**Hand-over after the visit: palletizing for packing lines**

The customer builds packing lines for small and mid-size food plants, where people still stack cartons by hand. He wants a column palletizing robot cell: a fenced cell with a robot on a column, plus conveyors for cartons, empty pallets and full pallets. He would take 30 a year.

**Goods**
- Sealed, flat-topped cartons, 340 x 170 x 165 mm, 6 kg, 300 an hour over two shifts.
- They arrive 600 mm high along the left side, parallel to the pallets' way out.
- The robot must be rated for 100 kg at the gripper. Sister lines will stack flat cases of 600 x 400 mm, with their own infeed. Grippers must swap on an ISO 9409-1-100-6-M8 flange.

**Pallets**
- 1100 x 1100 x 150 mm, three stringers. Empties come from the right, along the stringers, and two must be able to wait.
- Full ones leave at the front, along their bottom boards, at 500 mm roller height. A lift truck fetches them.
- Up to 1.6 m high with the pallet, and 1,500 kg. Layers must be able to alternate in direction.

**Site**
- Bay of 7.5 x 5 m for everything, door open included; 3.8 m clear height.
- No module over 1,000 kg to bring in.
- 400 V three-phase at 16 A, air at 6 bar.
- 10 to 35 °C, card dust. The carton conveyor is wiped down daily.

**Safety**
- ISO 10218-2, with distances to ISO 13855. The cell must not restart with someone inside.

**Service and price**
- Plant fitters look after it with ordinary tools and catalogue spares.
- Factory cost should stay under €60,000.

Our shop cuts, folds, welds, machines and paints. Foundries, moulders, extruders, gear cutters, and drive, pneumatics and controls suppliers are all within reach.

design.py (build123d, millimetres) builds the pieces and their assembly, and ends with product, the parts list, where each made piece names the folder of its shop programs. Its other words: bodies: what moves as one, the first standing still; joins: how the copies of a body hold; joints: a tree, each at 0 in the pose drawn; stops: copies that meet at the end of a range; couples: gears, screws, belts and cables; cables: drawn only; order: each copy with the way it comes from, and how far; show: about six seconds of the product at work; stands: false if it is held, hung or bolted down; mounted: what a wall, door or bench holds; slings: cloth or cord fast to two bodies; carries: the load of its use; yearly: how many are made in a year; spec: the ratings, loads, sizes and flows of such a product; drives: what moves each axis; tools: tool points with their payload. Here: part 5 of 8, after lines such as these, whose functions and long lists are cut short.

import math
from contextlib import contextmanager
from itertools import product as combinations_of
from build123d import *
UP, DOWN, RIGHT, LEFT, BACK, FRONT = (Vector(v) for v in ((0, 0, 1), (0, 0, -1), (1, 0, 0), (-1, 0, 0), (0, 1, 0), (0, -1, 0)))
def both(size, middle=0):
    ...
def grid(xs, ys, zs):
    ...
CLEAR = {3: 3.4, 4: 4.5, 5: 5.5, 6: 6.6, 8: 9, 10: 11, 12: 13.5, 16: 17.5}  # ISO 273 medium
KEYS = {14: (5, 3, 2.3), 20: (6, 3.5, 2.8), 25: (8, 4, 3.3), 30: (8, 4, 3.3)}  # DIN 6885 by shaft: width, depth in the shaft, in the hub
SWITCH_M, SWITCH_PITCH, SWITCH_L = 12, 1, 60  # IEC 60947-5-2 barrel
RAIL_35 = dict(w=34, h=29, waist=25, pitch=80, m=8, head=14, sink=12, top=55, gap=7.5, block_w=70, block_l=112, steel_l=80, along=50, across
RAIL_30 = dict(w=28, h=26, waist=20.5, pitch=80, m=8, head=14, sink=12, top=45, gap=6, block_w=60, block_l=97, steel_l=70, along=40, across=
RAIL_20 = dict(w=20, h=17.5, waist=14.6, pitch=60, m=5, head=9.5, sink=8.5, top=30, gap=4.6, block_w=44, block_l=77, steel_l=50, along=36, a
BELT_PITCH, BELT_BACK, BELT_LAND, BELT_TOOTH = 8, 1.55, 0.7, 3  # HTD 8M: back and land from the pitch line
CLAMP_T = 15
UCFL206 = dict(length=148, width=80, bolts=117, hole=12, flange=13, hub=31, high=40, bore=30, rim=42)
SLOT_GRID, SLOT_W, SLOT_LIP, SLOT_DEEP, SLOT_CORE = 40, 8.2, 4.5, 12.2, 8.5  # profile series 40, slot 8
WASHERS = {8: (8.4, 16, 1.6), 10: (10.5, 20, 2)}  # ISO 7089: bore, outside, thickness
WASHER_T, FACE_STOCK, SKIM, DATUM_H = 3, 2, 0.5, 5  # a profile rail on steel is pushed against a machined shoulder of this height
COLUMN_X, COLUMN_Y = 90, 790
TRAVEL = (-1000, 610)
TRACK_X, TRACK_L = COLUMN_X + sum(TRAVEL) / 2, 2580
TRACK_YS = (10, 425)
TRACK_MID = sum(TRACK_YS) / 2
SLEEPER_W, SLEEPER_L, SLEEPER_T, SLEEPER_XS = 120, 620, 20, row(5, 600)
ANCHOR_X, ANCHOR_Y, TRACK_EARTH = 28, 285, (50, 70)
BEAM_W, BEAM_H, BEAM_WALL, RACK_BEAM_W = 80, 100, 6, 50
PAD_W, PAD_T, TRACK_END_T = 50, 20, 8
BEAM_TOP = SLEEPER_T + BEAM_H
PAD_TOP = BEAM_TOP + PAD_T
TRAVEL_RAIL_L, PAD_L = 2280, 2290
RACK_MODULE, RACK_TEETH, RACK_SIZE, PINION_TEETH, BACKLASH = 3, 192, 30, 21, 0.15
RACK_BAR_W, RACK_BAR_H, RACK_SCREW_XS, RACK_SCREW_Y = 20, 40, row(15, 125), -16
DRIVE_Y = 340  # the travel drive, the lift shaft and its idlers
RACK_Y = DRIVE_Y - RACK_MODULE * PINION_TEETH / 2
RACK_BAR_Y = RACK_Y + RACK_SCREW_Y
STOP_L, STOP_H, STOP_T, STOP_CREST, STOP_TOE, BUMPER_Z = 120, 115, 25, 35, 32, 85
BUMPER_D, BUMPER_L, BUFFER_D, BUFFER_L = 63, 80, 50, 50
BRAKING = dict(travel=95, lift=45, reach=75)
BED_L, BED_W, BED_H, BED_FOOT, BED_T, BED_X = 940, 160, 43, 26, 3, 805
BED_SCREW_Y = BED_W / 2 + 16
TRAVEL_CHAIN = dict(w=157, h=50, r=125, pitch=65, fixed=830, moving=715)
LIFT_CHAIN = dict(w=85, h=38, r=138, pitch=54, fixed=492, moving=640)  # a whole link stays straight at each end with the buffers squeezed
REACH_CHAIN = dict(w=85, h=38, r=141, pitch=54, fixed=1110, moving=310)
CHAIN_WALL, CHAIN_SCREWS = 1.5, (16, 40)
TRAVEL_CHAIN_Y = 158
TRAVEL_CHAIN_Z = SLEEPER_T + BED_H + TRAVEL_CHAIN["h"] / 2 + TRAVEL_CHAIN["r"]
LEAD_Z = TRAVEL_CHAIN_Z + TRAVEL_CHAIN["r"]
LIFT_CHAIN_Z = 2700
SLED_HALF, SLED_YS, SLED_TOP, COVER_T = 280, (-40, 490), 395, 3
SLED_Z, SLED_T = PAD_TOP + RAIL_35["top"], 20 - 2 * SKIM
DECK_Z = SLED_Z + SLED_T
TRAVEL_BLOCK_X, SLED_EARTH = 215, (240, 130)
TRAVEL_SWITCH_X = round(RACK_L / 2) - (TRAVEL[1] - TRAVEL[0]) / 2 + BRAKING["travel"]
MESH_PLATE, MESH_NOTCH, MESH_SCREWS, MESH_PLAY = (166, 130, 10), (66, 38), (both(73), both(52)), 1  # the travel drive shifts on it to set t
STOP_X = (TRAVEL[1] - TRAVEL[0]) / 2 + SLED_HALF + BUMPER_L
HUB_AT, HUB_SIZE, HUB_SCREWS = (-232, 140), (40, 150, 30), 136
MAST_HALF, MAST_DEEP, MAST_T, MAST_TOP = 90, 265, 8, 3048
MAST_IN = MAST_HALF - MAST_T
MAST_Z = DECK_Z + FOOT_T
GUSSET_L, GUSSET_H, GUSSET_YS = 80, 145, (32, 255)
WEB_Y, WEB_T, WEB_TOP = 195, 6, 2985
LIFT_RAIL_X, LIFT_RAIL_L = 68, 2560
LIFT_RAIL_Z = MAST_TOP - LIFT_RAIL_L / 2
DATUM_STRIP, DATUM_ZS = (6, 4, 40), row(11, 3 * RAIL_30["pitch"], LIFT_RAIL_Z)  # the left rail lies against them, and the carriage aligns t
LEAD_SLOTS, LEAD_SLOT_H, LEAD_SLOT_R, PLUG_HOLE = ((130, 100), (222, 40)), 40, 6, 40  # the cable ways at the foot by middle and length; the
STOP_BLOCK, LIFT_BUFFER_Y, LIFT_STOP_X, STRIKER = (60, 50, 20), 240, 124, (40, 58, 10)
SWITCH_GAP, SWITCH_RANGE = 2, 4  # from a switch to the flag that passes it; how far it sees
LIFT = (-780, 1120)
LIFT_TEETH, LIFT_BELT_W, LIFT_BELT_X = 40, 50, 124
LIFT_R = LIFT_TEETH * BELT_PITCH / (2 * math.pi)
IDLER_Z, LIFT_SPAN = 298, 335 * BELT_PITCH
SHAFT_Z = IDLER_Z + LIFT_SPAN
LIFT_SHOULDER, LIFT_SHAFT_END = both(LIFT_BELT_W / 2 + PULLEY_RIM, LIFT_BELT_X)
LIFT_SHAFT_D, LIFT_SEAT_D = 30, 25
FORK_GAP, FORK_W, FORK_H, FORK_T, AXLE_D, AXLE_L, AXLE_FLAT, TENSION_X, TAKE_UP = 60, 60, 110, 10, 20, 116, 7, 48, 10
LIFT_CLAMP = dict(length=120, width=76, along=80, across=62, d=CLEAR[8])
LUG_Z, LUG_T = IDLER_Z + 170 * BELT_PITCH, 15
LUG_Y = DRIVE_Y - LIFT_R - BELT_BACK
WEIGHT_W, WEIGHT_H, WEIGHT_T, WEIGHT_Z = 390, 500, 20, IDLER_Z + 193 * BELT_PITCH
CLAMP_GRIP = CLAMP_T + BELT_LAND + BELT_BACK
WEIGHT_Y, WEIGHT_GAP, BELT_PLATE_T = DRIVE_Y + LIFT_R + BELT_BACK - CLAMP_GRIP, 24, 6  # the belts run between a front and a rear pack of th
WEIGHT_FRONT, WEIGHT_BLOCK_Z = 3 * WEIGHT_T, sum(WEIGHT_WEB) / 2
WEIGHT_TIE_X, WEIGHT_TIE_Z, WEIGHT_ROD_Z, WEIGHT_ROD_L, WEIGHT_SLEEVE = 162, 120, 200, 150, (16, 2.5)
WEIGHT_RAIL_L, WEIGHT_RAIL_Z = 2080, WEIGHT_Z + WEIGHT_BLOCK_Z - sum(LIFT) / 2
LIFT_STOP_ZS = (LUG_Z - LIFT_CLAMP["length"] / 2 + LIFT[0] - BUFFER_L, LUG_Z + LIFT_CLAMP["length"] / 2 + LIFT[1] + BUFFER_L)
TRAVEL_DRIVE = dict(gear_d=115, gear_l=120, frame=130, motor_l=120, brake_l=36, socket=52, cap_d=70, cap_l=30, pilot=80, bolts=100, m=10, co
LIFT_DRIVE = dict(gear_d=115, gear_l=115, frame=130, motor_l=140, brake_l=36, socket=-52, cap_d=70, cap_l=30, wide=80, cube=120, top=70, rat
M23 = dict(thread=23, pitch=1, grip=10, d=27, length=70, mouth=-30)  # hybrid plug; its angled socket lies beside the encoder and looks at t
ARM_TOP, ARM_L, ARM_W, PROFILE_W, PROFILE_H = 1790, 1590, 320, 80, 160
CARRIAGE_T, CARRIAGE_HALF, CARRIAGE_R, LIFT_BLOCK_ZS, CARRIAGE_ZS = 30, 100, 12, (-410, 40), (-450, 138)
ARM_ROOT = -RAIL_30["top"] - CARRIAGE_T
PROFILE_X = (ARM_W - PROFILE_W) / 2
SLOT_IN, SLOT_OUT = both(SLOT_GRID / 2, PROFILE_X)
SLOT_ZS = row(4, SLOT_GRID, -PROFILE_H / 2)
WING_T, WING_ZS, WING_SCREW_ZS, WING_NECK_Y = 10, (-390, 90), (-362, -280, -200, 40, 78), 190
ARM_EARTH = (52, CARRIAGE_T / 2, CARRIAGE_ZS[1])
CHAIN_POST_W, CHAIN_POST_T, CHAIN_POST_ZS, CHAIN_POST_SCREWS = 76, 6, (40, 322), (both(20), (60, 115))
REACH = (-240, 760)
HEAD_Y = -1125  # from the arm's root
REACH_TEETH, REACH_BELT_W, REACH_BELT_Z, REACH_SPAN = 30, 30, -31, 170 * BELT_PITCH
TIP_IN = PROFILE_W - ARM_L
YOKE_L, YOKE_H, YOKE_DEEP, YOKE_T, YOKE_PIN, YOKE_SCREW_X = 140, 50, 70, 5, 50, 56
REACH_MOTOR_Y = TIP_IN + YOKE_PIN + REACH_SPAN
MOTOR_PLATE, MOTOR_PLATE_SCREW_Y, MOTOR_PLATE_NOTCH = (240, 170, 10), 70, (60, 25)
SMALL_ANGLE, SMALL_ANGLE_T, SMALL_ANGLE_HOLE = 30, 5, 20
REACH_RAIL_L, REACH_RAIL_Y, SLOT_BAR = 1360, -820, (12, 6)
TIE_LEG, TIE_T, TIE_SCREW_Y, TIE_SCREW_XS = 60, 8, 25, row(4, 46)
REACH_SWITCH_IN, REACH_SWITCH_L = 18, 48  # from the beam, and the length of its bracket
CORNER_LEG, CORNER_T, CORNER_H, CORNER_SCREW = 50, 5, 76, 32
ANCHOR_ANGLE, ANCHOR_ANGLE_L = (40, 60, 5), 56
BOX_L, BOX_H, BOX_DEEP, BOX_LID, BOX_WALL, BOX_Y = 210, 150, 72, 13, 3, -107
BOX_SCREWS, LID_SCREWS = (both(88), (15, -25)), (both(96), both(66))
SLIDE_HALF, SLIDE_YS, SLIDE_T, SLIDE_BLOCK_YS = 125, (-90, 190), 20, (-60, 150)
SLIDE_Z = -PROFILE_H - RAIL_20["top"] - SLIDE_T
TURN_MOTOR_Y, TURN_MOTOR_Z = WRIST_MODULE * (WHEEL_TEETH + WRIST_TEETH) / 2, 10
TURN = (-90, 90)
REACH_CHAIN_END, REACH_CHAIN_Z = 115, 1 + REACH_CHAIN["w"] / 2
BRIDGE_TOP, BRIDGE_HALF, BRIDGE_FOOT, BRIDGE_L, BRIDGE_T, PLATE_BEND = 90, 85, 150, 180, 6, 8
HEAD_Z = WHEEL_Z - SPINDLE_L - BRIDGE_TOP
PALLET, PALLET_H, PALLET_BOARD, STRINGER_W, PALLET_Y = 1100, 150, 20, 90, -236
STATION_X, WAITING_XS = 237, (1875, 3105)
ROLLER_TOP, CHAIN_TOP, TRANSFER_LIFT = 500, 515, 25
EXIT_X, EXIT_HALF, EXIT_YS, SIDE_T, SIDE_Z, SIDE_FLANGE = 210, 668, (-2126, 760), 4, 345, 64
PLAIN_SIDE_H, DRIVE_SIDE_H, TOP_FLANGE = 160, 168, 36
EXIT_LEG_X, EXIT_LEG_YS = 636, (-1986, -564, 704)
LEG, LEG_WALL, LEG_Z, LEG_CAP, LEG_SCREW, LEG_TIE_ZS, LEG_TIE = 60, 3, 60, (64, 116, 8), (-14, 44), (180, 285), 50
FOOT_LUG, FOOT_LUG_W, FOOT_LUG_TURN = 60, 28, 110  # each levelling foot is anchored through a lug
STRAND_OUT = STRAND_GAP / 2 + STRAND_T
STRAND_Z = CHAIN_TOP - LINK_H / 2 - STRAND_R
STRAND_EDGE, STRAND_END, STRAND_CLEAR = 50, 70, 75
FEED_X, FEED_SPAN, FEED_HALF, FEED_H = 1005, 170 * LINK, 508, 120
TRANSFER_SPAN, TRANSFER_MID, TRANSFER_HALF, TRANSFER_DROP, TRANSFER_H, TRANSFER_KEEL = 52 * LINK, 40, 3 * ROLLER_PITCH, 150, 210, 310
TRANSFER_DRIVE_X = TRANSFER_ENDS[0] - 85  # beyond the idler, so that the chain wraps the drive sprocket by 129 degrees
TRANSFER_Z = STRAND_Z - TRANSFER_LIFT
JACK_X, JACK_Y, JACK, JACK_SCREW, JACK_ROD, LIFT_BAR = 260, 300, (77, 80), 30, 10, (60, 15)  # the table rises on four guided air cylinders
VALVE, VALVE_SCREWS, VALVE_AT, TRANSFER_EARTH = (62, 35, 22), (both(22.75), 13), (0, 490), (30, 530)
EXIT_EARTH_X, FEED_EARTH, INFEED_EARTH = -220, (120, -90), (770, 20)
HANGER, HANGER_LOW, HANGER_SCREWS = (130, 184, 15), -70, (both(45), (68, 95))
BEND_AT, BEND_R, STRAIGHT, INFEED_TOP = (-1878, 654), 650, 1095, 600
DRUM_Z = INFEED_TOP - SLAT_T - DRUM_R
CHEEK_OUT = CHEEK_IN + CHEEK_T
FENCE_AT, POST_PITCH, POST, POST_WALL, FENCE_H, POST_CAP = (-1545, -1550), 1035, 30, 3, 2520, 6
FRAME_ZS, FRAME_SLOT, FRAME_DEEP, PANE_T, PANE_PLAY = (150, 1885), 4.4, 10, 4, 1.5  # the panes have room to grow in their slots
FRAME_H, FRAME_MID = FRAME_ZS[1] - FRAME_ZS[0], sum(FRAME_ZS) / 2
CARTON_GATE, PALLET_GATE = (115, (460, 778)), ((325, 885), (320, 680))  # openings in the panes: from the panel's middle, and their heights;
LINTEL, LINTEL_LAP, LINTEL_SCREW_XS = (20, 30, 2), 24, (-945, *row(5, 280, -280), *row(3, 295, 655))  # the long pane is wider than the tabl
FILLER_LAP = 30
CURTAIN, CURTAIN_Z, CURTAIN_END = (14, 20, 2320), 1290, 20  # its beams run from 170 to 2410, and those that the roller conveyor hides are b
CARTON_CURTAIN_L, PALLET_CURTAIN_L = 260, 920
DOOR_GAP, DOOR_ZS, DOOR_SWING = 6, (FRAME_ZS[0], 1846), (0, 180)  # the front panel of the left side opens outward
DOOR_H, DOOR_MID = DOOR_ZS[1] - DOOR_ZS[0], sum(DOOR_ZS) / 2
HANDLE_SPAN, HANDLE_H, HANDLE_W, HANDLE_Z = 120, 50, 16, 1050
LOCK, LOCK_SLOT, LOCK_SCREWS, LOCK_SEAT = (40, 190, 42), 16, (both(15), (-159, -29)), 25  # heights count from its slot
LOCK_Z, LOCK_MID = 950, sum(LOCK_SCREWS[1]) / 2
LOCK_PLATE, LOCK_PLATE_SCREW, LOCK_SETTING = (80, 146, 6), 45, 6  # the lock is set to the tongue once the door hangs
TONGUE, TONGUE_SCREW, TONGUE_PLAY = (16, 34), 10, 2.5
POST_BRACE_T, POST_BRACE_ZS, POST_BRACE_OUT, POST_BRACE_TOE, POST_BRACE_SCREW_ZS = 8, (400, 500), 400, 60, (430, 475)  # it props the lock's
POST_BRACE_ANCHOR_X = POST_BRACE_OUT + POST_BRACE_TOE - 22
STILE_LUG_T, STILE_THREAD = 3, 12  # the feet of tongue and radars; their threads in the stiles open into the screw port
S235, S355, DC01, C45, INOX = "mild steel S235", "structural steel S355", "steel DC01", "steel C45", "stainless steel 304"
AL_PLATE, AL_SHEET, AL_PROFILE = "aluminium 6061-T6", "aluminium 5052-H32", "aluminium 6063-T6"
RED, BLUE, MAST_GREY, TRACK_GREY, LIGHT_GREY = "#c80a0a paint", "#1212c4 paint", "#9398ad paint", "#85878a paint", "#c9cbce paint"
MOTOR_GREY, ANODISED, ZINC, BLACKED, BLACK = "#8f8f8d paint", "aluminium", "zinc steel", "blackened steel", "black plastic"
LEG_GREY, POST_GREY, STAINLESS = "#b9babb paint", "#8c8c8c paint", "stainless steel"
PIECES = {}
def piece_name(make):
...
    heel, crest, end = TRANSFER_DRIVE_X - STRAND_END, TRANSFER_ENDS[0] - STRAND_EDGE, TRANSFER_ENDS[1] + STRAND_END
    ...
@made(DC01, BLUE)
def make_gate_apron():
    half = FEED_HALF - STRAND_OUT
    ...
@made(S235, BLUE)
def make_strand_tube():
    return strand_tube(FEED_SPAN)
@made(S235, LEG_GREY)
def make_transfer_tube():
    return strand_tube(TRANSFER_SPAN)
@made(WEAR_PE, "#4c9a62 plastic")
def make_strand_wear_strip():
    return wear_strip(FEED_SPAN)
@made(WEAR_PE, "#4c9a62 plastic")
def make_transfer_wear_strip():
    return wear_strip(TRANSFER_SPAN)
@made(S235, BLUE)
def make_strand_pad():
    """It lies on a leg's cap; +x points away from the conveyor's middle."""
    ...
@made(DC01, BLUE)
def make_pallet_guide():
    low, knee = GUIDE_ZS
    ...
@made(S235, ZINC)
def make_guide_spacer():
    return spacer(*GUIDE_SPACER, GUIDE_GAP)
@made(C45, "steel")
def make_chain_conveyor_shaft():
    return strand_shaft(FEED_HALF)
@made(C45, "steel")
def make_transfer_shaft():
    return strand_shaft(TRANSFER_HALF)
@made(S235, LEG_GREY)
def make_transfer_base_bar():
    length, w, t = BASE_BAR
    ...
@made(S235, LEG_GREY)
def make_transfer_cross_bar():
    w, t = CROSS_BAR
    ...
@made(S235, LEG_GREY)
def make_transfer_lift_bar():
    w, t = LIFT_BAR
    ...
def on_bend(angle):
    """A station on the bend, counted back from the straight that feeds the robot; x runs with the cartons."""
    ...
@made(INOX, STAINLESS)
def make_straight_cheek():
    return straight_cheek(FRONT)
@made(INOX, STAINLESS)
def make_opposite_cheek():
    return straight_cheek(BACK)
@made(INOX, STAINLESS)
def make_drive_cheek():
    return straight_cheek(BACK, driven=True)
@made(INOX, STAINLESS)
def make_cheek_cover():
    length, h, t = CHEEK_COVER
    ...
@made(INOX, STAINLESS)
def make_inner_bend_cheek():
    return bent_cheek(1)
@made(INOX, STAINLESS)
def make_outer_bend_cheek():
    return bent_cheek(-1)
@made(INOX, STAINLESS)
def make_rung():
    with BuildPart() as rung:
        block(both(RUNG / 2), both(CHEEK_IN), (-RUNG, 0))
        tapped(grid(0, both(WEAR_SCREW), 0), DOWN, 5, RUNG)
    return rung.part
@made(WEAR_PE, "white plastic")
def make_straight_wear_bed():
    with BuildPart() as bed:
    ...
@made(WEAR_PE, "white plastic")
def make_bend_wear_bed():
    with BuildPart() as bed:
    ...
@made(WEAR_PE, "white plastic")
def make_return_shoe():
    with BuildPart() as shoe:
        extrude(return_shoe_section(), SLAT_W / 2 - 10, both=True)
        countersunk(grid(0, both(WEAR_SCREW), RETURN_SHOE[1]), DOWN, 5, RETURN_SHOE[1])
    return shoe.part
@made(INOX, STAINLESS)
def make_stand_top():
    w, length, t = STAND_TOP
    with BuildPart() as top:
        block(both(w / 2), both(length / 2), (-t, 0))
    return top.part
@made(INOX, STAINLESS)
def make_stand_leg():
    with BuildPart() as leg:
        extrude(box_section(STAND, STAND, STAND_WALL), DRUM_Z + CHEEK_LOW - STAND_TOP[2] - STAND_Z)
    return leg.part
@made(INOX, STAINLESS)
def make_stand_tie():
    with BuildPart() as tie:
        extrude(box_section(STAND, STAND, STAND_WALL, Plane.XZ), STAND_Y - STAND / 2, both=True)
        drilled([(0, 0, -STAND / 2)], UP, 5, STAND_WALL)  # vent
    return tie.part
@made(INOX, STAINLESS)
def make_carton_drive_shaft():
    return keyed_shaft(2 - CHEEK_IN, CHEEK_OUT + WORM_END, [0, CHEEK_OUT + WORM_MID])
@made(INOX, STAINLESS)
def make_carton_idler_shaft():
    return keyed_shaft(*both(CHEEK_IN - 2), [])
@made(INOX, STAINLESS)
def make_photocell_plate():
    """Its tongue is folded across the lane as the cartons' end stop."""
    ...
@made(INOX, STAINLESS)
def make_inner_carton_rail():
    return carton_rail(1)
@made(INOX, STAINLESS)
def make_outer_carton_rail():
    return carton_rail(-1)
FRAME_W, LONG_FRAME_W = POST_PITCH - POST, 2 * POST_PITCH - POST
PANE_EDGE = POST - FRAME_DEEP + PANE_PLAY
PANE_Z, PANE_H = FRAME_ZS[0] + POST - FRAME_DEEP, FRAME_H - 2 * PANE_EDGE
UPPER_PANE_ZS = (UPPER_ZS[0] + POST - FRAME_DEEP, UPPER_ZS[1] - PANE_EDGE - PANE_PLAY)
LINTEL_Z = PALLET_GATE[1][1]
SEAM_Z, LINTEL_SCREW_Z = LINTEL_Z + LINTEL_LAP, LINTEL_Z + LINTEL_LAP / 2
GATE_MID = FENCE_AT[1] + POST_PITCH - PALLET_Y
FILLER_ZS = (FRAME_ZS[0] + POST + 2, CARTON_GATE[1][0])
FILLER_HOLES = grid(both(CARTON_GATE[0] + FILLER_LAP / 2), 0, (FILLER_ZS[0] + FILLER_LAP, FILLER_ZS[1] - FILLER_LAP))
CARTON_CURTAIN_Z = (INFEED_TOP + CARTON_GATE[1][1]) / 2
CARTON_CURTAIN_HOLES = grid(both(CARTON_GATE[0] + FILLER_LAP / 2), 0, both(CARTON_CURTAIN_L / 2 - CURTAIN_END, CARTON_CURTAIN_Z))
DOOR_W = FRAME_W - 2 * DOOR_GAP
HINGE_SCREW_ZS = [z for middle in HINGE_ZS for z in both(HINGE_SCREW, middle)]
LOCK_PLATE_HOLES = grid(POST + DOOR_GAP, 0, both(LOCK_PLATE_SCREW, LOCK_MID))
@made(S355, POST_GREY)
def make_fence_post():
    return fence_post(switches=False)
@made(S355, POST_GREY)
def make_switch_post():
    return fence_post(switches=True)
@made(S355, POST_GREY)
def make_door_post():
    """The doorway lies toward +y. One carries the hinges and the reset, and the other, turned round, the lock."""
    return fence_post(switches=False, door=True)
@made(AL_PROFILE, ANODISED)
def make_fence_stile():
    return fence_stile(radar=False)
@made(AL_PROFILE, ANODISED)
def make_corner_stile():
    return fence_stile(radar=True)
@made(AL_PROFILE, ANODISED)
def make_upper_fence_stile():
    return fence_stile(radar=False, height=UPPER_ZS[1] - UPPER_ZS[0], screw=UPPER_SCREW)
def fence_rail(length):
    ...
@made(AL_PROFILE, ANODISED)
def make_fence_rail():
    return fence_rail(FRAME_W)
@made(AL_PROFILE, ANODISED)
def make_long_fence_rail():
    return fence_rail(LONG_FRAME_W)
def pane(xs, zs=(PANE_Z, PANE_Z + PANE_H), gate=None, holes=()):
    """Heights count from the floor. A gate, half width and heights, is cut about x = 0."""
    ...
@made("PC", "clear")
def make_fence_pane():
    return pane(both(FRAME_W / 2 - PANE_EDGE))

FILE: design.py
@made("PC", "clear")
def make_upper_fence_pane():
    return pane(both(FRAME_W / 2 - PANE_EDGE), UPPER_PANE_ZS)


@made("PC", "clear")
def make_long_upper_fence_pane():
    return pane(both(LONG_FRAME_W / 2 - PANE_EDGE), UPPER_PANE_ZS)


@made("PC", "clear")
def make_carton_gate_pane():
    """It is let down over the conveyor."""
    return pane(both(FRAME_W / 2 - PANE_EDGE), gate=(CARTON_GATE[0], (0, CARTON_GATE[1][1])), holes=FILLER_HOLES + CARTON_CURTAIN_HOLES)


@made("PC", "clear")
def make_carton_gate_filler():
    return pane(both(CARTON_GATE[0] + FILLER_LAP), FILLER_ZS, holes=FILLER_HOLES)


def low_gate_pane(side, gate):
    holes = grid([x for x in LINTEL_SCREW_XS if side * x > gate], 0, LINTEL_SCREW_Z)
    return pane((0, side * (LONG_FRAME_W / 2 - PANE_EDGE)), (PANE_Z, SEAM_Z), (gate, (PALLET_GATE[1][0], FENCE_H)), holes)


@made("PC", "clear")
def make_front_pallet_gate_pane():
    return low_gate_pane(1, PALLET_GATE[0][0])


@made("PC", "clear")
def make_rear_pallet_gate_pane():
    return low_gate_pane(-1, PALLET_GATE[0][1])


@made("PC", "clear")
def make_upper_pallet_gate_pane():
    half, (front, rear), seam = LONG_FRAME_W / 2 - PANE_EDGE, PALLET_GATE[0], SEAM_Z + 2
    with BuildPart() as sheet:
        block(both(half), (0, PANE_T), (seam, PANE_Z + PANE_H))
        block((2 - rear, front - 2), (0, PANE_T), (LINTEL_Z, seam))
        fillet(sheet.edges().filter_by(Axis.Y), 4)
        drilled(grid([x for x in LINTEL_SCREW_XS if -rear < x < front], 0, LINTEL_SCREW_Z), BACK, CLEAR[6], PANE_T)
    return sheet.part


@made(S235, LIGHT_GREY)
def make_gate_lintel():
    deep, h, wall = LINTEL
    with BuildPart() as bar:
        extrude(box_section(deep, h, wall, Plane.YZ), LONG_FRAME_W / 2 - POST - 0.5, both=True)
        nut_seats(grid(LINTEL_SCREW_XS, deep / 2, (LINTEL_LAP - h) / 2), FRONT, 5, wall)
        nut_seats(grid(both(PALLET_CURTAIN_L / 2 - CURTAIN_END, GATE_MID), -deep / 2, 0), BACK, 5, wall)
    return bar.part


@made(AL_PROFILE, ANODISED)
def make_door_header():
    """It ties the doorway's posts, and leads the pull of the upper hinge into the fence."""
    with BuildPart() as header:
        extrude(glazing_section(POST, FRAME_SLOT, FRAME_DEEP), FRAME_W / 2, both=True)
        for way in (UP, DOWN):
            tapped([way * -FRAME_W / 2], way, 6, 18)
    return header.part


@made(AL_PROFILE, ANODISED)
def make_door_stile():
    """The pane lies in its other slot, so that the solid web runs from the outer face, +x, to the inner. On the lock's side z points down."""
    half = DOOR_H / 2 - POST
    with BuildPart() as stile:
        extrude(glazing_section(POST, FRAME_SLOT, FRAME_DEEP), half, both=True)
        drilled(grid(POST / 2, 0, [DOOR_MID - z for z in (*HINGE_SCREW_ZS, *both(HANDLE_SPAN / 2, HANDLE_Z))]), LEFT, CLEAR[6], POST)
        tapped(grid(-POST / 2, 0, both(TONGUE_SCREW, DOOR_MID - LOCK_Z)), RIGHT, 4, STILE_THREAD, blind=True)
        for way in (UP, DOWN):
            tapped([way * -half], way, 6, 18)
    return stile.part


@made(AL_PROFILE, ANODISED)
def make_door_rail():
    return fence_rail(DOOR_W)


@made("PC", "clear")
def make_door_pane():
    return pane(both(DOOR_W / 2 - PANE_EDGE), (PANE_Z, PANE_Z + DOOR_H - 2 * PANE_EDGE))


@made(S235, POST_GREY)
def make_post_brace():
    knee, top = POST_BRACE_ZS
    with BuildPart() as brace:
        extrude(folded([(0, top), (0, knee), (POST_BRACE_OUT, 0), (POST_BRACE_OUT + POST_BRACE_TOE, 0)], POST_BRACE_T, PLATE_BEND), POST / 2, both=True)
        drilled(grid(0, 0, POST_BRACE_SCREW_ZS), RIGHT, CLEAR[6], POST_BRACE_T)
        drilled([(POST_BRACE_ANCHOR_X, 0, 0)], UP, CLEAR[10], POST_BRACE_T)
    return brace.part


@made(S235, ZINC)
def make_lock_plate():
    """It carries the lock, and the door shuts against its face y = 0."""
    (w, h, t), edge = LOCK_PLATE, 1.5 * POST + DOOR_GAP
    with BuildPart() as plate:
        with BuildSketch(Plane.XZ):
            with Locations((edge - w / 2, LOCK_MID)):
                RectangleRounded(w, h, 4)
            with Locations(*[(p.X, p.Z) for p in LOCK_PLATE_HOLES]):
                SlotCenterToCenter(2 * LOCK_SETTING, CLEAR[6], rotation=90, mode=CUT)
        extrude(amount=t)
        tapped(grid(LOCK_SCREWS[0], 0, LOCK_SCREWS[1]), FRONT, 5, t)
    return plate.part


# ======================================================================== Assembly

PLACES, BODIES, JOINS, ORDER = {}, {"frame": []}, [], []
JOINTS, COUPLES, STOPS, DRIVES, SLINGS, MOUNTED = [], [], [], [], [], []
BENCHES = [ORDER]
ORIGIN = Location()


def listed(vector):
    return [round(v, 4) + 0 for v in vector]

class Link:
    """A body, and the frame in which its pieces are placed. Each call adds copies and their step of assembly."""

    def __init__(self, body, frame=ORIGIN):
        self.body, self.frame = body, frame

    def on(self, body):
        return Link(body, self.frame)

    def moved(self, place):
        return Link(self.body, self.frame * place)

    def point(self, p):
        return listed((self.frame * Pos(Vector(p))).position)

    def way(self, v):
        return listed(((self.frame * Pos(Vector(v))).position - self.frame.position).normalized())

    def via(self, p, way):
        return [self.body, self.point(p), self.way(way)]

    def add(self, piece, places=ORIGIN):
        name, names = piece if isinstance(piece, str) else piece_name(piece), []
        for place in places if isinstance(places, list) else [places]:
            PLACES.setdefault(name, []).append(self.frame * (place if isinstance(place, Location) else Pos(Vector(place))))
            names.append(f"{name}-{len(PLACES[name])}")
        if self.body != "frame":
            BODIES.setdefault(self.body, []).extend(names)
        return names

    def step(self, names, way=UP, travel=60, then=(), **more):
        step = {"put": names, **more}
        if then:
            step["path"] = [listed(Vector(*self.way(move)) * move.length) for move in (way * travel, *then)]
        elif BENCHES[-1] and "in_place" not in more:
            step.update({"from": self.way(way), "travel": travel})
        BENCHES[-1].append(step)
        return names

    def put(self, piece, places=ORIGIN, way=UP, travel=60, singly=False, **more):
        names = self.add(piece, places)
        for batch in [[name] for name in names] if singly else [names]:
            self.step(batch, way, travel, **more)
        return names

    def screws(self, kind, m, length, seats, way, **more):
        """The heads look along way."""
        name = f"{kind} M{m}x{length}"
        PIECES[name] = {"bought": f"{STANDARD[kind]} M{m}x{length}", "finish": ZINC}
        return self.put(name, [at(p, way) for p in seats], way, length + 1, **more)

    def nuts(self, kind, m, seats, way, **more):
        name = f"{kind} M{m}"
        PIECES[name] = {"bought": f"{STANDARD[kind]} M{m}", "finish": ZINC}
        return self.put(name, [at(p, way) for p in seats], way, 15, singly=True, **more)

    def washers(self, m, seats, way):
        """Gives the seats on top of them."""
        self.put({8: make_small_washer, 10: make_large_washer}[m], [at(p, way) for p in seats], way, 30)
        return [p + way * WASHERS[m][2] for p in seats]

    def rivet_nuts(self, m, seats, way, host, **more):
        """Set in the host's wall, with their heads along way."""
        join("crimp", self.put({5: make_small_rivet_nut, 6: make_large_rivet_nut}[m], [at(p, way) for p in seats], way, 20, **more), host)

    def sensor(self, piece, face, way, wall, side, travel=SWITCH_L + 5):
        """It looks along way. It is screwed in from side, and locked there by a nut that bears this far behind its face."""
        self.put(piece, at(face, way), side, travel)
        self.put(make_sensor_nut, at(Vector(face) - way * wall, side), side, travel)

    def earth(self, length):
        self.put(make_earth_lug, travel=20)
        self.screws(BUTTON, 6, length, [UP], UP)

    def keys(self, d, zs, piece=make_key):
        return self.put(piece, grid(d / 2 - KEYS[d][1], 0, zs), RIGHT, 10)

    def set_screw(self, mouth, shaft_d):
        """In a hub about z; its tip bears on the shaft."""
        way = Vector(mouth.X, mouth.Y).normalized()
        return self.screws(GRUB, 6, 8, [way * (shaft_d / 2 + 8) + UP * mouth.Z], way)

    @contextmanager
    def bench(self, name, way=UP, travel=100):
        """What is built aside, and then comes in as one."""
        BENCHES.append([])
        yield
        steps = BENCHES.pop()
        first = not BENCHES[-1]
        BENCHES[-1] += [{"group": name, "steps": steps}, {"put": ["@" + name], **({} if first else {"from": self.way(way), "travel": travel})}]

    def joint(self, name, kind, body, point, axis, span=None, **more):
        JOINTS.append({"name": name, "type": kind, "on": self.body, "moves": body, "at": self.point(point), "axis": self.way(axis), **({"range": list(span)} if span else {}), **more})
        return self.on(body)

    def spindle(self, name):
        """A body that turns all round about this frame's z."""
        return self.joint(name, "hinge", name, (0, 0, 0), UP)


def join(how, these, those):
    JOINS.extend([a, b, how] for a in these for b in those)


def join_pairs(how, these, those):
    JOINS.extend([a, b, how] for a, b in zip(these, those))


def couple(follower, driver, between, **more):
    COUPLES.append({"follows": follower, "drive": driver, "between": [names[0] for names in between], **more})


def end_stops(joint, span, buffers, strikers):
    STOPS.extend({"joint": joint, "at": end, "between": [a, b]} for end, a, b in zip(span, buffers, strikers))


def servo(seat, axis, output_body, parts, gearing, rating):
    """The copies of a gearmotor that drives this axis."""
    make_case, make_output, make_stator, make_rotor, *tail = parts
    case, motor = seat.add(make_case), seat.add(make_stator)
    output, magnets = output_body.add(make_output), seat.spindle(axis + " rotor").add(make_rotor)
    couple(axis + " rotor", output_body.body, (magnets, output), ratio=gearing, unit=True)
    DRIVES.append({"joint": axis, "by": motor + magnets, **rating})
    return case + output + motor + magnets + [seat.add(piece)[0] for piece in tail]


def shaft_end(link, drive):
    washer_z = -drive["shoulder"] - drive["seat"] - WASHER_T
    link.put(make_end_washer if end_screw(drive) == 8 else make_small_end_washer, (0, 0, washer_z), DOWN, 10)
    link.screws(BUTTON, end_screw(drive), 20, [(0, 0, washer_z)], DOWN)


def guides(link, carried, pieces, size, length, seats, block_xs, screw_length):
    """Rails with their blocks. The blocks are run aside for the screws under them."""
    blocks = []
    for seat in seats:
        rail, carriage = link.moved(seat), link.on(carried).moved(seat)
        own = carriage.add(pieces[1], grid(block_xs, 0, 0))
        rail.step(rail.add(pieces[0]) + own)
        shift = size["block_l"] + size["pitch"] // 2
        for covered in (False, True):
            xs = [x for x in rail_holes(size, length) if covered == any(abs(x - b) < (size["block_l"] + size["head"]) / 2 for b in block_xs)]
            aside = {"aside": {name: [shift * v for v in rail.way(RIGHT)] for name in own}} if covered else {}
            rail.screws(CAP, size["m"], screw_length, grid(xs, 0, size["h"] - size["sink"]), UP, **aside)
        blocks += own
    return blocks


def lay_chain(piece, size, fixed, moving, screw_lengths=(8, 8)):
    """fixed and moving share the chain's frame."""
    chain = fixed.put(piece, in_place="threaded")
    for link, (seats, way), length in zip((fixed, moving), chain_seats(size), screw_lengths):
        link.screws(BUTTON, 5, length, seats, way)
    SLINGS.append([chain[0], fixed.body, moving.body])


def levelling_feet(link, spots):
    """Gives the places of their anchors."""
    places = [Location(link.point(spot), FOOT_LUG_TURN) for spot in spots]
    bases, studs = FLOOR.add(make_foot_base, places), FLOOR.add(make_foot_stud, places)
    for foot in zip(bases, studs):
        FLOOR.step(list(foot), DOWN, 100)
    MOUNTED.extend(bases)
    return [place * Pos(FOOT_LUG, 0) for place in places]


def anchor_feet(places):
    MOUNTED.extend(FLOOR.put(make_floor_anchor, places))


FLOOR = Link("frame")
TRACK = FLOOR.moved(Pos(TRACK_X, COLUMN_Y))
COLUMN = FLOOR.moved(Pos(COLUMN_X, COLUMN_Y)).joint("travel", "slide", "column", (0, TRACK_MID, SLED_Z), RIGHT, TRAVEL)
ARM = COLUMN.moved(Pos(0, ARM_ROOT, ARM_TOP)).joint("lift", "slide", "arm", (0, CARRIAGE_T, -PROFILE_H / 2), UP, LIFT)
SLIDE = ARM.moved(Pos(0, HEAD_Y, SLIDE_Z)).joint("reach", "slide", "slide", (0, 0, SLIDE_T), BACK, REACH)
WRIST = SLIDE.joint("turn", "hinge", "head", (0, 0, 0), UP, TURN)
HEAD = WRIST.moved(Pos(0, 0, HEAD_Z))
EXIT, STATION = FLOOR.moved(Pos(EXIT_X, PALLET_Y)), FLOOR.moved(Pos(STATION_X, PALLET_Y))
FEED, INFEED = FLOOR.moved(Pos(FEED_X, PALLET_Y, STRAND_Z)), FLOOR.moved(Pos(*BEND_AT, DRUM_Z))
TRANSFER = STATION.moved(Pos(0, 0, TRANSFER_Z)).joint("transfer lift", "slide", "transfer", (0, 0, -TRANSFER_H), UP, (0, TRANSFER_LIFT))
STRAIGHTS = INFEED.moved(on_bend(0)), INFEED.moved(Pos(-BEND_R, 0) * Rot(0, 0, 90))

TRAVEL_CHAIN_AT = at((SLED_HALF + TRAVEL_CHAIN["moving"], TRAVEL_CHAIN_Y, TRAVEL_CHAIN_Z), FRONT, RIGHT)
LIFT_CHAIN_AT = at((0, WEB_Y - LIFT_CHAIN["h"] / 2 - LIFT_CHAIN["r"], LIFT_CHAIN_Z), RIGHT, UP)
REACH_CHAIN_AT = at((0, HEAD_Y + REACH_CHAIN_END - REACH_CHAIN["moving"], REACH_CHAIN_Z), DOWN, FRONT)
CHAIN_ANCHOR_Y = REACH_CHAIN_AT.position.Y + REACH_CHAIN["fixed"] - ANCHOR_ANGLE_L / 2
BOX = ARM.moved(at((ARM_W / 2, BOX_Y, SLOT_ZS[-1] - BOX_SCREWS[1][0]), RIGHT, BACK))
REACH_MOTOR = ARM.moved(at((0, REACH_MOTOR_Y, MOTOR_PLATE[2]), UP, LEFT))
TURN_MOTOR = SLIDE.moved(at((0, TURN_MOTOR_Y, TURN_MOTOR_Z), UP, FRONT))
TIES = [ARM.moved(at((0, HEAD_Y + y + end + side * BUFFER_L, -PROFILE_H), DOWN, LEFT * side)) for y, end, side in zip(SLIDE_YS, REACH, (-1, 1))]
HOME_SENSOR_X, LIFT_SWITCH_X = CARRIAGE_HALF + WING_T + SWITCH_GAP, SWITCH_GAP - CARRIAGE_HALF
REACH_SWITCH_YS = [HEAD_Y + y + end - side * BRAKING["reach"] for y, end, side in zip(SLIDE_YS, REACH, (-1, 1))]
REACH_SWITCH_X, REACH_SWITCH_Z = PROFILE_W / 2 - PROFILE_X + REACH_SWITCH_IN, SLIDE_Z + SLIDE_T + SWITCH_GAP

CONVEYOR_BOX = EXIT.moved(at((0, EXIT_LEG_YS[-1] + LEG_TIE / 2, LEG_TIE_ZS[0]), BACK, UP))
ROLLER_MOTOR = EXIT.moved(at(ROLLER_DRIVE_AT + LEFT * (EXIT_HALF + SIDE_T + HANGER[2]), LEFT, BACK))
TRANSFER_MOTOR = TRANSFER.moved(at((TRANSFER_DRIVE_X, TRANSFER_HALF + STRAND_OUT, -TRANSFER_DROP), BACK, RIGHT))
FEED_MOTOR = FEED.moved(at((0, -FEED_HALF - STRAND_OUT, 0), FRONT, RIGHT))
INFEED_MOTOR = STRAIGHTS[0].moved(at((STRAIGHT, CHEEK_OUT, 0), BACK, DOWN))
GUARD = EXIT.moved(Pos(-EXIT_HALF, 0, SIDE_Z + DRIVE_SIDE_H))
JACK_Z = TRANSFER_Z - TRANSFER_H - LIFT_BAR[1] - JACK_ROD - JACK[1]
VALVE_BAR = STATION.moved(Pos(JACK_X, 0, JACK_Z))
JACK_SENSORS = [VALVE_BAR.moved(at(p + BACK * JACK_Y, LEFT, BACK)) for p in JACK_SWITCH_HOLES]
EARTHS = {
    "track": TRACK.moved(Pos(*TRACK_EARTH, SLEEPER_T)),
    "sled": COLUMN.moved(at((*SLED_EARTH, DECK_Z), UP, BACK)),
    "arm": ARM.moved(Pos(*ARM_EARTH)),
    "transfer": VALVE_BAR.moved(Location(TRANSFER_EARTH, 90)),
    "rollers": CONVEYOR_BOX.moved(Location((0, EXIT_EARTH_X), 90)),
    "strands": FEED.moved(at((FEED_EARTH[0], FEED_HALF + STRAND_OUT, FEED_EARTH[1]), BACK, DOWN)),
    "cartons": STRAIGHTS[0].moved(at((INFEED_EARTH[0], CHEEK_OUT, INFEED_EARTH[1]), BACK, DOWN)),
}


def fence_spot(i, j):
    return Vector(*FENCE_AT) + Vector(i, j) * POST_PITCH


SWITCH_POSTS = {(1, 0): 0, (3, 0): 180, (3, 2): -90, (0, 2): 90}  # how each is turned: a light curtain looks along its x, a stop button along its y
CURTAIN_POSTS, BUTTON_POSTS = ((1, 0), (3, 0)), ((3, 0), (3, 2), (0, 2))  # a stop button at the pallet exit, the pallet feed and the carton feed
DOOR_POSTS = {(0, 0): 0, (0, 1): 180}  # the hinges' and the lock's, and how each is turned
RADAR_BAYS = ((1, 0), (0, 0)), ((0, 2), (0, 3)), ((2, 3), (3, 3))  # each ends in a corner, from which a radar looks across the cell


def post_link(spot):
    return FLOOR.moved(Pos(fence_spot(*spot)) * Rot(0, 0, {**SWITCH_POSTS, **DOOR_POSTS}.get(spot, 0)))


def panel_link(start, end):
    """x runs along the fence, and y out of the cell."""
    a, b = fence_spot(*start), fence_spot(*end)
    return FLOOR.moved(at((a + b) / 2, UP, b - a))


CARTON_BAY, PALLET_BAY = ((0, 1), (0, 2)), ((3, 2), (3, 0))
CARTON_CURTAINS = [panel_link(*CARTON_BAY).moved(at((-way.X * (CARTON_GATE[0] + (FILLER_LAP + CURTAIN[0]) / 2), PANE_OUT + CURTAIN[1] / 2, CARTON_CURTAIN_Z), UP, way)) for way in (RIGHT, LEFT)]
PALLET_CURTAINS = [panel_link(*PALLET_BAY).moved(at((GATE_MID, PANE_IN - LINTEL[0] - CURTAIN[1] / 2, z - way.Z * CURTAIN[0] / 2), way.cross(BACK), way))
                   for z, way in ((STRAND_Z + STRAND_EDGE - CURTAIN[0], UP), (LINTEL_Z + LINTEL[1] / 2, DOWN))]
DOORWAY = panel_link(*DOOR_POSTS)
LOCK_MOUNT = DOORWAY.moved(Pos((DOOR_W - POST) / 2, -POST / 2, LOCK_Z))
GUARD_LOCK = LOCK_MOUNT.moved(Pos(FRONT * LOCK_PLATE[2]))
RESET_POST = post_link((0, 0))  # from outside this corner the door, the pallet exit and the lane beside it are in view
RADARS = [panel_link(*bay).moved(Pos(FRAME_W / 2 - POST, 0, FRAME_MID)) for bay in RADAR_BAYS]
EXIT_FLANGE = EXIT.moved(Pos(-EXIT_HALF, 0, SIDE_Z))
EXIT_EYE_Z = SWITCH_L / 2


def build_track():
    sleepers = TRACK.put(make_sleeper, grid(SLEEPER_XS, TRACK_MID, 0))  # welds are MAG fillets where no other kind is named
    middle = SLEEPER_T + BEAM_H / 2
    rack_beam = TRACK.put(make_rack_beam, (0, RACK_BAR_Y, middle))
    join("weld", TRACK.put(make_rack_seat, (0, RACK_BAR_Y, BEAM_TOP)), rack_beam)
    beams = TRACK.put(make_track_beam, grid(0, TRACK_YS, middle))
    pads = TRACK.put(make_rail_pad, grid(0, TRACK_YS, BEAM_TOP))
    join("weld", beams + rack_beam, sleepers)
    join_pairs("weld", pads, beams)
    for way in (LEFT, RIGHT):
        join("weld", TRACK.put(make_track_end_plate, way * (TRACK_L + TRACK_END_T) / 2 + UP * SLEEPER_T, way), beams + rack_beam)
        join_pairs("weld", TRACK.put(make_end_stop, [at(p, UP, way) for p in grid(way.X * STOP_X, TRACK_YS, BEAM_TOP)]), beams)
    spots = grid(SLEEPER_XS, TRACK_MID, 0)
    TRACK.screws(HEX, 16, 30, [s + p + UP * (30 - SLEEPER_T) for s in spots for p in JACKING_HOLES], UP)
    MOUNTED.extend(sleepers + TRACK.put(make_track_anchor, [s + p + DOWN * SLEEPER_T for s in spots for p in ANCHOR_HOLES]))
    seat = TRACK.moved(Pos(0, RACK_Y, BEAM_TOP + RACK_BAR_H))
    rack = seat.put(make_rack)
    seat.screws(SUNK, 6, 40, grid(RACK_SCREW_XS, RACK_SCREW_Y, RACK_SIZE), UP)
    bed = TRACK.moved(Pos(BED_X, TRAVEL_CHAIN_Y, SLEEPER_T))
    bed.rivet_nuts(5, grid([BED_CHAIN_X + x for x in CHAIN_SCREWS], 0, BED_H), UP, bed.put(make_chain_bed, travel=150))
    bed.screws(CAP, 6, 16, BED_HOLES, UP)
    TRACK.put(make_connector_box, (0, TRAVEL_CHAIN_Y, SLEEPER_T), travel=150)
    TRACK.screws(CAP, 6, 16, grid(0, both(BED_SCREW_Y, TRAVEL_CHAIN_Y), SLEEPER_T + 6), UP)
    EARTHS["track"].earth(10)
    guides(TRACK, "column", (make_travel_rail, make_travel_block), RAIL_35, TRAVEL_RAIL_L, [Pos(0, y, PAD_TOP) for y in TRACK_YS], both(TRAVEL_BLOCK_X, COLUMN_X - TRACK_X), 30)
    return rack, [TRACK.put(make_track_buffer, [at(p, -way) for p in grid(way.X * STOP_X, TRACK_YS, BEAM_TOP + BUMPER_Z)], -way, 20)[0] for way in (LEFT, RIGHT)]


def build_sled(rack):
    plate, radius = COLUMN.moved(Pos(0, 0, SLED_Z)), RACK_MODULE * PINION_TEETH / 2
    mount = COLUMN.moved(Pos(0, DRIVE_Y, DECK_Z))
    seat = mount.moved(at(UP * MESH_PLATE[2], UP, FRONT))
    output = seat.moved(Rot(0, 0, math.degrees((TRACK_X - COLUMN_X) / radius))).spindle("travel pinion")
    with COLUMN.bench("sled"):
        sled = plate.put(make_sled_plate)
        COLUMN.put(make_idler_fork, grid(FORK_XS, DRIVE_Y, DECK_Z))
        plate.screws(CAP, 5, 30, FORK_HOLES, DOWN)
    plate.screws(CAP, 8, 30, SLED_BLOCK_HOLES, UP)
    EARTHS["sled"].earth(10)
    with COLUMN.bench("travel drive"):
        mount.put(make_travel_motor_plate)
        parts = make_travel_gearbox, make_travel_output_shaft, make_travel_motor_stator, make_travel_motor_rotor, make_travel_brake, make_travel_encoder
        seat.step(servo(seat, "travel", output, parts, TRAVEL_DRIVE["ratio"], dict(rated=1450, peak=4300, speed=990, brake=True)), UP, 170)
        mount.screws(SUNK, 10, 25, face_holes(TRAVEL_DRIVE), DOWN)
        pinion = output.put(make_travel_pinion, (0, 0, -TRAVEL_DRIVE["shoulder"] - TRAVEL_DRIVE["seat"]), DOWN)
        shaft_end(output, TRAVEL_DRIVE)
    mount.screws(CAP, 8, 25, grid(*MESH_SCREWS, MESH_PLATE[2]), UP)  # class 12.9, tightened once the backlash is set
    couple("travel pinion", "travel", (pinion, rack), ratio=-math.degrees(1 / radius))
    rack_top = BEAM_TOP + RACK_BAR_H + RACK_SIZE
    for face in grid(both(TRAVEL_SWITCH_X), RACK_BAR_Y, rack_top + SWITCH_GAP):  # the travel switches see the rack end
        COLUMN.sensor(make_proximity_sensor, face, DOWN, DECK_Z - face.Z, UP)
    return sled


def build_mast(sled):
    foot, mast, crown = (COLUMN.moved(Pos(0, 0, z)) for z in (DECK_Z, MAST_Z, MAST_TOP))
    with COLUMN.bench("mast", UP, 400):
        base = foot.put(make_foot_plate)
        sides = mast.put(make_mast_side, grid(both(MAST_HALF - MAST_T / 2), 0, 0))
        web = mast.put(make_mast_web, (0, WEB_Y, 0), FRONT, 200)
        back = mast.put(make_mast_back, (0, SLOT_END, 0), BACK, 200)
        bars = mast.put(make_rail_bar, grid(both(LIFT_RAIL_X), 0, 0), FRONT)
        join("weld", COLUMN.put(make_datum_strip, grid(-LIFT_RAIL_X - RAIL_30["w"] / 2, -SKIM, DATUM_ZS), FRONT), bars[:1])  # at their ends
        join("weld", web + back, sides)
        join_pairs("weld", bars, sides)
        join("weld", sides + back + bars, base)
        join("weld", crown.put(make_crown_plate), sides + back)
        for side, way in zip(sides, (LEFT, RIGHT)):
            join("weld", mast.put(make_gusset, [at(p, UP, way) for p in grid(way.X * MAST_HALF, GUSSET_YS, 0)], way), [side] + base)
            middles = LIFT_STOP_ZS[0] - STOP_BLOCK[2] / 2, LIFT_STOP_ZS[1] + STOP_BLOCK[2] / 2
            join("weld", COLUMN.put(make_lift_stop_block, [at(p, UP * way.X, way) for p in grid(way.X * MAST_HALF, 0, middles)], way), [side])
    for way in (LEFT, RIGHT):
        foot.screws(CAP, 16, 40, [p for p in FOOT_BOLTS if p.dot(way) > 0], UP, then=[way * SLED_HALF])
        join("press", foot.put(make_spring_pin, [p for p in FOOT_PINS if p.dot(way) > 0], then=[way * SLED_HALF]), base + sled)
        for piece, (y, _) in zip((make_long_grommet_strip, make_short_grommet_strip), LEAD_SLOTS):
            COLUMN.put(piece, at((way.X * MAST_IN, y, LEAD_Z), way, BACK), way, SLED_HALF)
    COLUMN.put(make_mast_grommet, [at(p, BACK) for p in grid(PLUG_X, SLOT_END, PLUG_ZS)], BACK, 12, then=[RIGHT * SLED_HALF])
    guides(COLUMN, "counterweight", (make_counterweight_rail, make_counterweight_block), RAIL_30, WEIGHT_RAIL_L, [at((0, MAST_DEEP, WEIGHT_RAIL_Z), BACK, UP)], [WEIGHT_Z + WEIGHT_BLOCK_Z - WEIGHT_RAIL_Z], 25)
    seats = [at((x, 0, LIFT_RAIL_Z), FRONT, UP) for x in both(LIFT_RAIL_X)]
    guides(COLUMN, "arm", (make_lift_rail, make_lift_block), RAIL_30, LIFT_RAIL_L, seats, [ARM_TOP + z - LIFT_RAIL_Z for z in LIFT_BLOCK_ZS], 30)
    buffers = []
    for z, way in zip(LIFT_STOP_ZS, (UP, DOWN)):
        buffers.append(COLUMN.put(make_buffer, [at(p, way) for p in grid(both(LIFT_STOP_X), LIFT_BUFFER_Y, z)], way, 20)[0])
    for face in grid(LIFT_SWITCH_X, DUCT_MID, LIFT_SWITCH_ZS):  # the left wing passes them side-on
        COLUMN.sensor(make_proximity_sensor, face, LEFT, -MAST_HALF - LIFT_SWITCH_X, LEFT)
    COLUMN.put(make_sensor_hub, (*HUB_AT, DECK_Z))
    COLUMN.screws(CAP, 5, 30, grid(HUB_AT[0], both(HUB_SCREWS / 2, HUB_AT[1]), DECK_Z + HUB_SIZE[2] - 10), UP)
    return buffers


def build_lift_drive():
    axis, seat = COLUMN.moved(at((0, DRIVE_Y, SHAFT_Z), RIGHT, UP)), COLUMN.moved(at((0, DRIVE_Y, SHAFT_Z), DOWN, FRONT))
    shaft = axis.spindle("lift shaft")
    bearings = [at(way * MAST_IN, -way, BACK * way.Z) for way in (DOWN, UP)]
    with COLUMN.bench("lift drive", DOWN + BACK, 250):
        shaft.put(make_lift_shaft)
        shaft.keys(LIFT_SHAFT_D, 0, make_long_key)
        parts = make_lift_gearbox, make_lift_output_sleeve, make_lift_motor_stator, make_lift_motor_rotor, make_lift_brake, make_lift_encoder
        axis.step(servo(seat, "lift", shaft, parts, LIFT_DRIVE["ratio"], dict(rated=2300, peak=6900, speed=800, brake=True)), UP, 200)
        for place in bearings:
            axis.moved(place).step(axis.add(make_lift_bearing_housing, place) + shaft.add(make_lift_bearing_inner_ring, place), DOWN, 120)
            shaft.moved(place).set_screw(grub_at(UCFL206), LIFT_SHAFT_D - 0.02)
        shaft.keys(LIFT_SEAT_D, both(LIFT_BELT_X), make_long_key)
    COLUMN.moved(Pos(0, 0, MAST_TOP)).screws(SUNK, 8, 20, CROWN_DRIVE_HOLES, UP)
    COLUMN.put(make_servo_plug, [at(p, FRONT) for p in grid(PLUG_X, PLUG_Y, PLUG_ZS)], FRONT, M23["grip"] + 2, then=[RIGHT * SLED_HALF])
    for place, way in zip(bearings, (DOWN, UP)):
        axis.moved(place).screws(BUTTON, 10, 35, grid(both(UCFL206["bolts"] / 2), 0, -MAST_T), DOWN)
        axis.moved(place).nuts(LOCK_NUT, 10, grid(both(UCFL206["bolts"] / 2), 0, UCFL206["flange"]), UP, then=[FRONT * 66, DOWN * 200])
        shaft.put(make_lift_pulley, way * LIFT_BELT_X, way)
        shaft.put(make_end_washer, at(way * LIFT_SHAFT_END, way), way, 10)
        shaft.screws(BUTTON, 8, 20, [way * (LIFT_SHAFT_END + WASHER_T)], way)
        name = ("left" if way is DOWN else "right") + " lift idler"
        axle = COLUMN.moved(Pos(way.Z * LIFT_BELT_X, DRIVE_Y, IDLER_Z))
        with axle.bench(name):
            axle.put(make_idler_axle)
            hub = axle.moved(at((0, 0, 0), RIGHT, UP))
            hub.step(hub.spindle(name).add(make_lift_idler) + hub.add(make_lift_idler_bearing), UP, 100)
        axle.screws(CAP, 8, 110, grid(both(TENSION_X), 0, AXLE_FLAT), UP)  # these tension the belt

def build_arm():
    beams = [ARM.moved(at((way.X * PROFILE_X, 0, -PROFILE_H / 2), UP * way.X, way)) for way in (LEFT, RIGHT)]
    inner, corner_z = PROFILE_X - PROFILE_W / 2, sum(SLOT_ZS[:2]) / 2
    yoke, plate = ARM.moved(Pos(0, TIP_IN, REACH_BELT_Z)), ARM.moved(Pos(0, REACH_MOTOR_Y))

    def slot_nuts(mouths, out, along, travel):
        ARM.put(make_slot_nut, [at(p - out * SLOT_LIP, out, along) for p in mouths], along, travel)

    beams[0].put(make_arm_beam)
    for y, end in zip(REACH_SWITCH_YS, (FRONT, BACK)):  # the slide plate passes under them
        bracket = ARM.moved(at((-inner, y + REACH_SWITCH_L / 4, -PROFILE_H), UP, FRONT))
        slot_nuts([Vector(-inner, y + REACH_SWITCH_L / 2, SLOT_ZS[0])], RIGHT, end, 300)
        bracket.put(make_reach_switch_bracket, way=BACK)
        bracket.screws(CAP, 8, 16, [(-REACH_SWITCH_L / 4, SMALL_ANGLE_T, SMALL_ANGLE_HOLE)], BACK)
        ARM.sensor(make_proximity_sensor, (REACH_SWITCH_X, y, REACH_SWITCH_Z), DOWN, -PROFILE_H - REACH_SWITCH_Z, DOWN)
    beams[1].put(make_arm_beam, way=RIGHT)
    ARM.put(make_slot_bar, grid(both(SLOT_IN), REACH_RAIL_Y, SLOT_LIP - PROFILE_H), BACK, ARM_L)
    for way in (LEFT, RIGHT):
        slot_nuts(grid(way.X * inner, TIP_IN + CORNER_SCREW, SLOT_ZS[:2]), -way, FRONT, 140)
    slot_nuts(grid(both(SLOT_OUT), TIP_IN - SLOT_GRID / 2, -PROFILE_H), DOWN, FRONT, 140)  # the outer stop angle ties the end piece to both beams
    slot_nuts([Vector(SLOT_IN, CHAIN_ANCHOR_Y, 0)], UP, BACK, 300)
    for y in both(MOTOR_PLATE_SCREW_Y, REACH_MOTOR_Y):
        slot_nuts(grid(both(SLOT_IN), y, 0), UP, BACK, 300)
    for y in BOX_SCREWS[0]:
        slot_nuts(grid(ARM_W / 2, BOX_Y + y, SLOT_ZS[2:]), RIGHT, BACK, 300)
    slot_nuts(grid(both(SLOT_OUT) + both(SLOT_IN), HEAD_Y + SLIDE_YS[1] + REACH[1] + BUFFER_L + TIE_SCREW_Y, -PROFILE_H), DOWN, BACK, 300)
    ARM.put(make_carriage_plate, way=BACK)
    ARM.screws(CAP, 10, 55, ARM_BOLTS, BACK)
    with ARM.bench("arm end", FRONT, 180):
        ARM.put(make_arm_end_piece, at((ARM_W / 2, TIP_IN - PROFILE_W / 2, -PROFILE_H / 2), UP, FRONT))
        slot_nuts(grid(both(inner - CORNER_SCREW), TIP_IN, SLOT_ZS[:2]) + grid(both(YOKE_SCREW_X), TIP_IN, SLOT_ZS[-1]), BACK, RIGHT, 260)
        slot_nuts(grid(TIE_SCREW_XS, TIP_IN - SLOT_GRID / 2, -PROFILE_H), DOWN, RIGHT, 260)
        yoke.put(make_idler_yoke, way=BACK)
        yoke.screws(CAP, 8, 16, YOKE_HOLES, BACK)
    for way in (LEFT, RIGHT):
        corner = ARM.moved(at((way.X * inner, TIP_IN, corner_z), DOWN * way.X, -way))
        corner.put(make_corner_angle, way=BACK)
        corner.screws(CAP, 8, 16, grid(CORNER_SCREW, CORNER_T, both(SLOT_GRID / 2)), BACK)
        corner.screws(CAP, 8, 16, grid(CORNER_T, CORNER_SCREW, both(SLOT_GRID / 2)), RIGHT)
    seats = [at((x, REACH_RAIL_Y, -PROFILE_H), DOWN, BACK) for x in both(SLOT_IN)]
    guides(ARM, "slide", (make_reach_rail, make_reach_block), RAIL_20, REACH_RAIL_L, seats, [HEAD_Y + y - REACH_RAIL_Y for y in SLIDE_BLOCK_YS], 20)
    angles = []
    for tie, holes in zip(TIES, (TIP_TIE_HOLES, ROOT_TIE_HOLES)):
        angles += tie.put(make_reach_stop_angle)
        tie.screws(CAP, 8, 20, tie.washers(8, OUTER_TIE_HOLES + holes, UP), UP)
    SLIDE.put(make_slide_plate, way=DOWN)
    SLIDE.screws(CAP, 5, 25, SLIDE_BLOCK_HOLES, DOWN)
    end_stops("reach", REACH, [SLIDE.put(make_buffer, [at(p, way) for p in seats], way, 20, then=[DOWN * 100])[0] for seats, way in SLIDE_BUFFER_SEATS], angles)
    ARM.put(make_chain_post, way=FRONT)
    ARM.screws(CAP, 6, 20, [p + FRONT * CHAIN_POST_T for p in CHAIN_POST_HOLES], FRONT)
    EARTHS["arm"].earth(12)
    return yoke, plate


def hang_arm(buffers):
    ARM.screws(CAP, 8, 40, CARRIAGE_BLOCK_HOLES, FRONT)
    lugs = [COLUMN.on("arm").moved(Pos(x, LUG_Y, LUG_Z)) for x in both(LIFT_BELT_X)]
    for name, way, lug in zip(("left wing", "right wing"), (LEFT, RIGHT), lugs):
        with ARM.bench(name, way):
            wing = ARM.put(make_carriage_wing, way * (CARRIAGE_HALF + WING_T / 2))
            end = lug.put(make_belt_lug, way=BACK)
            join("weld", end, wing)
            pads = grid(way.X * (CARRIAGE_HALF + WING_T + STRIKER[0] / 2 - LIFT_BELT_X), -LUG_T, both((LIFT_CLAMP["length"] - STRIKER[2]) / 2))
            join("weld", lug.put(make_striker_plate, pads, way), wing + end)
        ARM.screws(CAP, 8, 25, grid(way.X * (CARRIAGE_HALF + WING_T), CARRIAGE_T / 2, WING_SCREW_ZS), way)
    end_stops("lift", LIFT, buffers, ["Striker plate-1", "Striker plate-2"])
    belts = COLUMN.put(make_lift_belt, [at(p, RIGHT, UP) for p in grid(both(LIFT_BELT_X), DRIVE_Y, IDLER_Z)], in_place="wound")
    for lug, belt, wheel, copy in zip(lugs, belts, ("left lift idler", "lift shaft"), ("Lift idler-1", "Lift pulley-2")):
        clamp = lug.put(make_lift_belt_clamp, at(BACK * (BELT_BACK + BELT_LAND), BACK, UP), BACK, 20)
        lug.screws(BUTTON, 8, 30, [p + BACK * CLAMP_GRIP for p in LUG_HOLES], BACK)
        couple(wheel, "lift", ([copy], clamp), ratio=-math.degrees(1 / LIFT_R), belt=belt)

    weight = COLUMN.moved(Pos(0, WEIGHT_Y, WEIGHT_Z)).joint("counterweight", "slide", "counterweight", (0, 0, 0), DOWN, LIFT)
    with weight.bench("counterweight front pack", RIGHT, WEIGHT_W):
        for k, piece in enumerate((make_counterweight_front_plate, make_counterweight_plate, make_counterweight_plate)):
            weight.put(piece, FRONT * (WEIGHT_FRONT - k * WEIGHT_T), BACK)
        weight.screws(CAP, 10, 55, WEIGHT_TIES, BACK)
    weight.put(make_counterweight_spacer, FRONT * WEIGHT_FRONT, UP, 300, then=[BACK * 200])
    weight.screws(CAP, 8, 35, [p + FRONT * (WEIGHT_FRONT - WEIGHT_T) for p in WEIGHT_BLOCK_HOLES], BACK, then=[BACK * 150])
    clamps = [weight.put(make_lift_belt_clamp, at(way * LIFT_BELT_X + BACK * CLAMP_T, FRONT, UP), way, 150)[0] for way in (LEFT, RIGHT)]
    weight.put(make_belt_back_plate, [at(p, BACK, UP) for p in grid(both(LIFT_BELT_X), CLAMP_GRIP, 0)], BACK)
    weight.screws(CAP, 8, 80, [p + BACK * (CLAMP_GRIP + BELT_PLATE_T) for p in WEIGHT_HOLES], BACK)
    weight.screws(STUD, 10, WEIGHT_ROD_L, [p + BACK * (WEIGHT_ROD_L - WEIGHT_FRONT + 6) for p in WEIGHT_RODS], BACK)  # the rear plates are hung on these one by one
    weight.put(make_counterweight_sleeve, [at(p, BACK) for p in WEIGHT_RODS], BACK, 100)
    for k, piece in enumerate((make_counterweight_plate, make_counterweight_plate, make_counterweight_back_plate)):
        weight.put(piece, BACK * (WEIGHT_GAP + k * WEIGHT_T), BACK, 100)
    weight.nuts(LOCK_NUT, 10, [p + BACK * (WEIGHT_GAP + WEIGHT_FRONT) for p in WEIGHT_RODS], BACK)
    couple("counterweight", "lift shaft", (clamps, ["Lift pulley-1"]), ratio=-math.radians(LIFT_R), belt=belts[0])
    couple("right lift idler", "counterweight", (["Lift idler-2"], clamps[-1:]), ratio=-math.degrees(1 / LIFT_R), belt=belts[1])
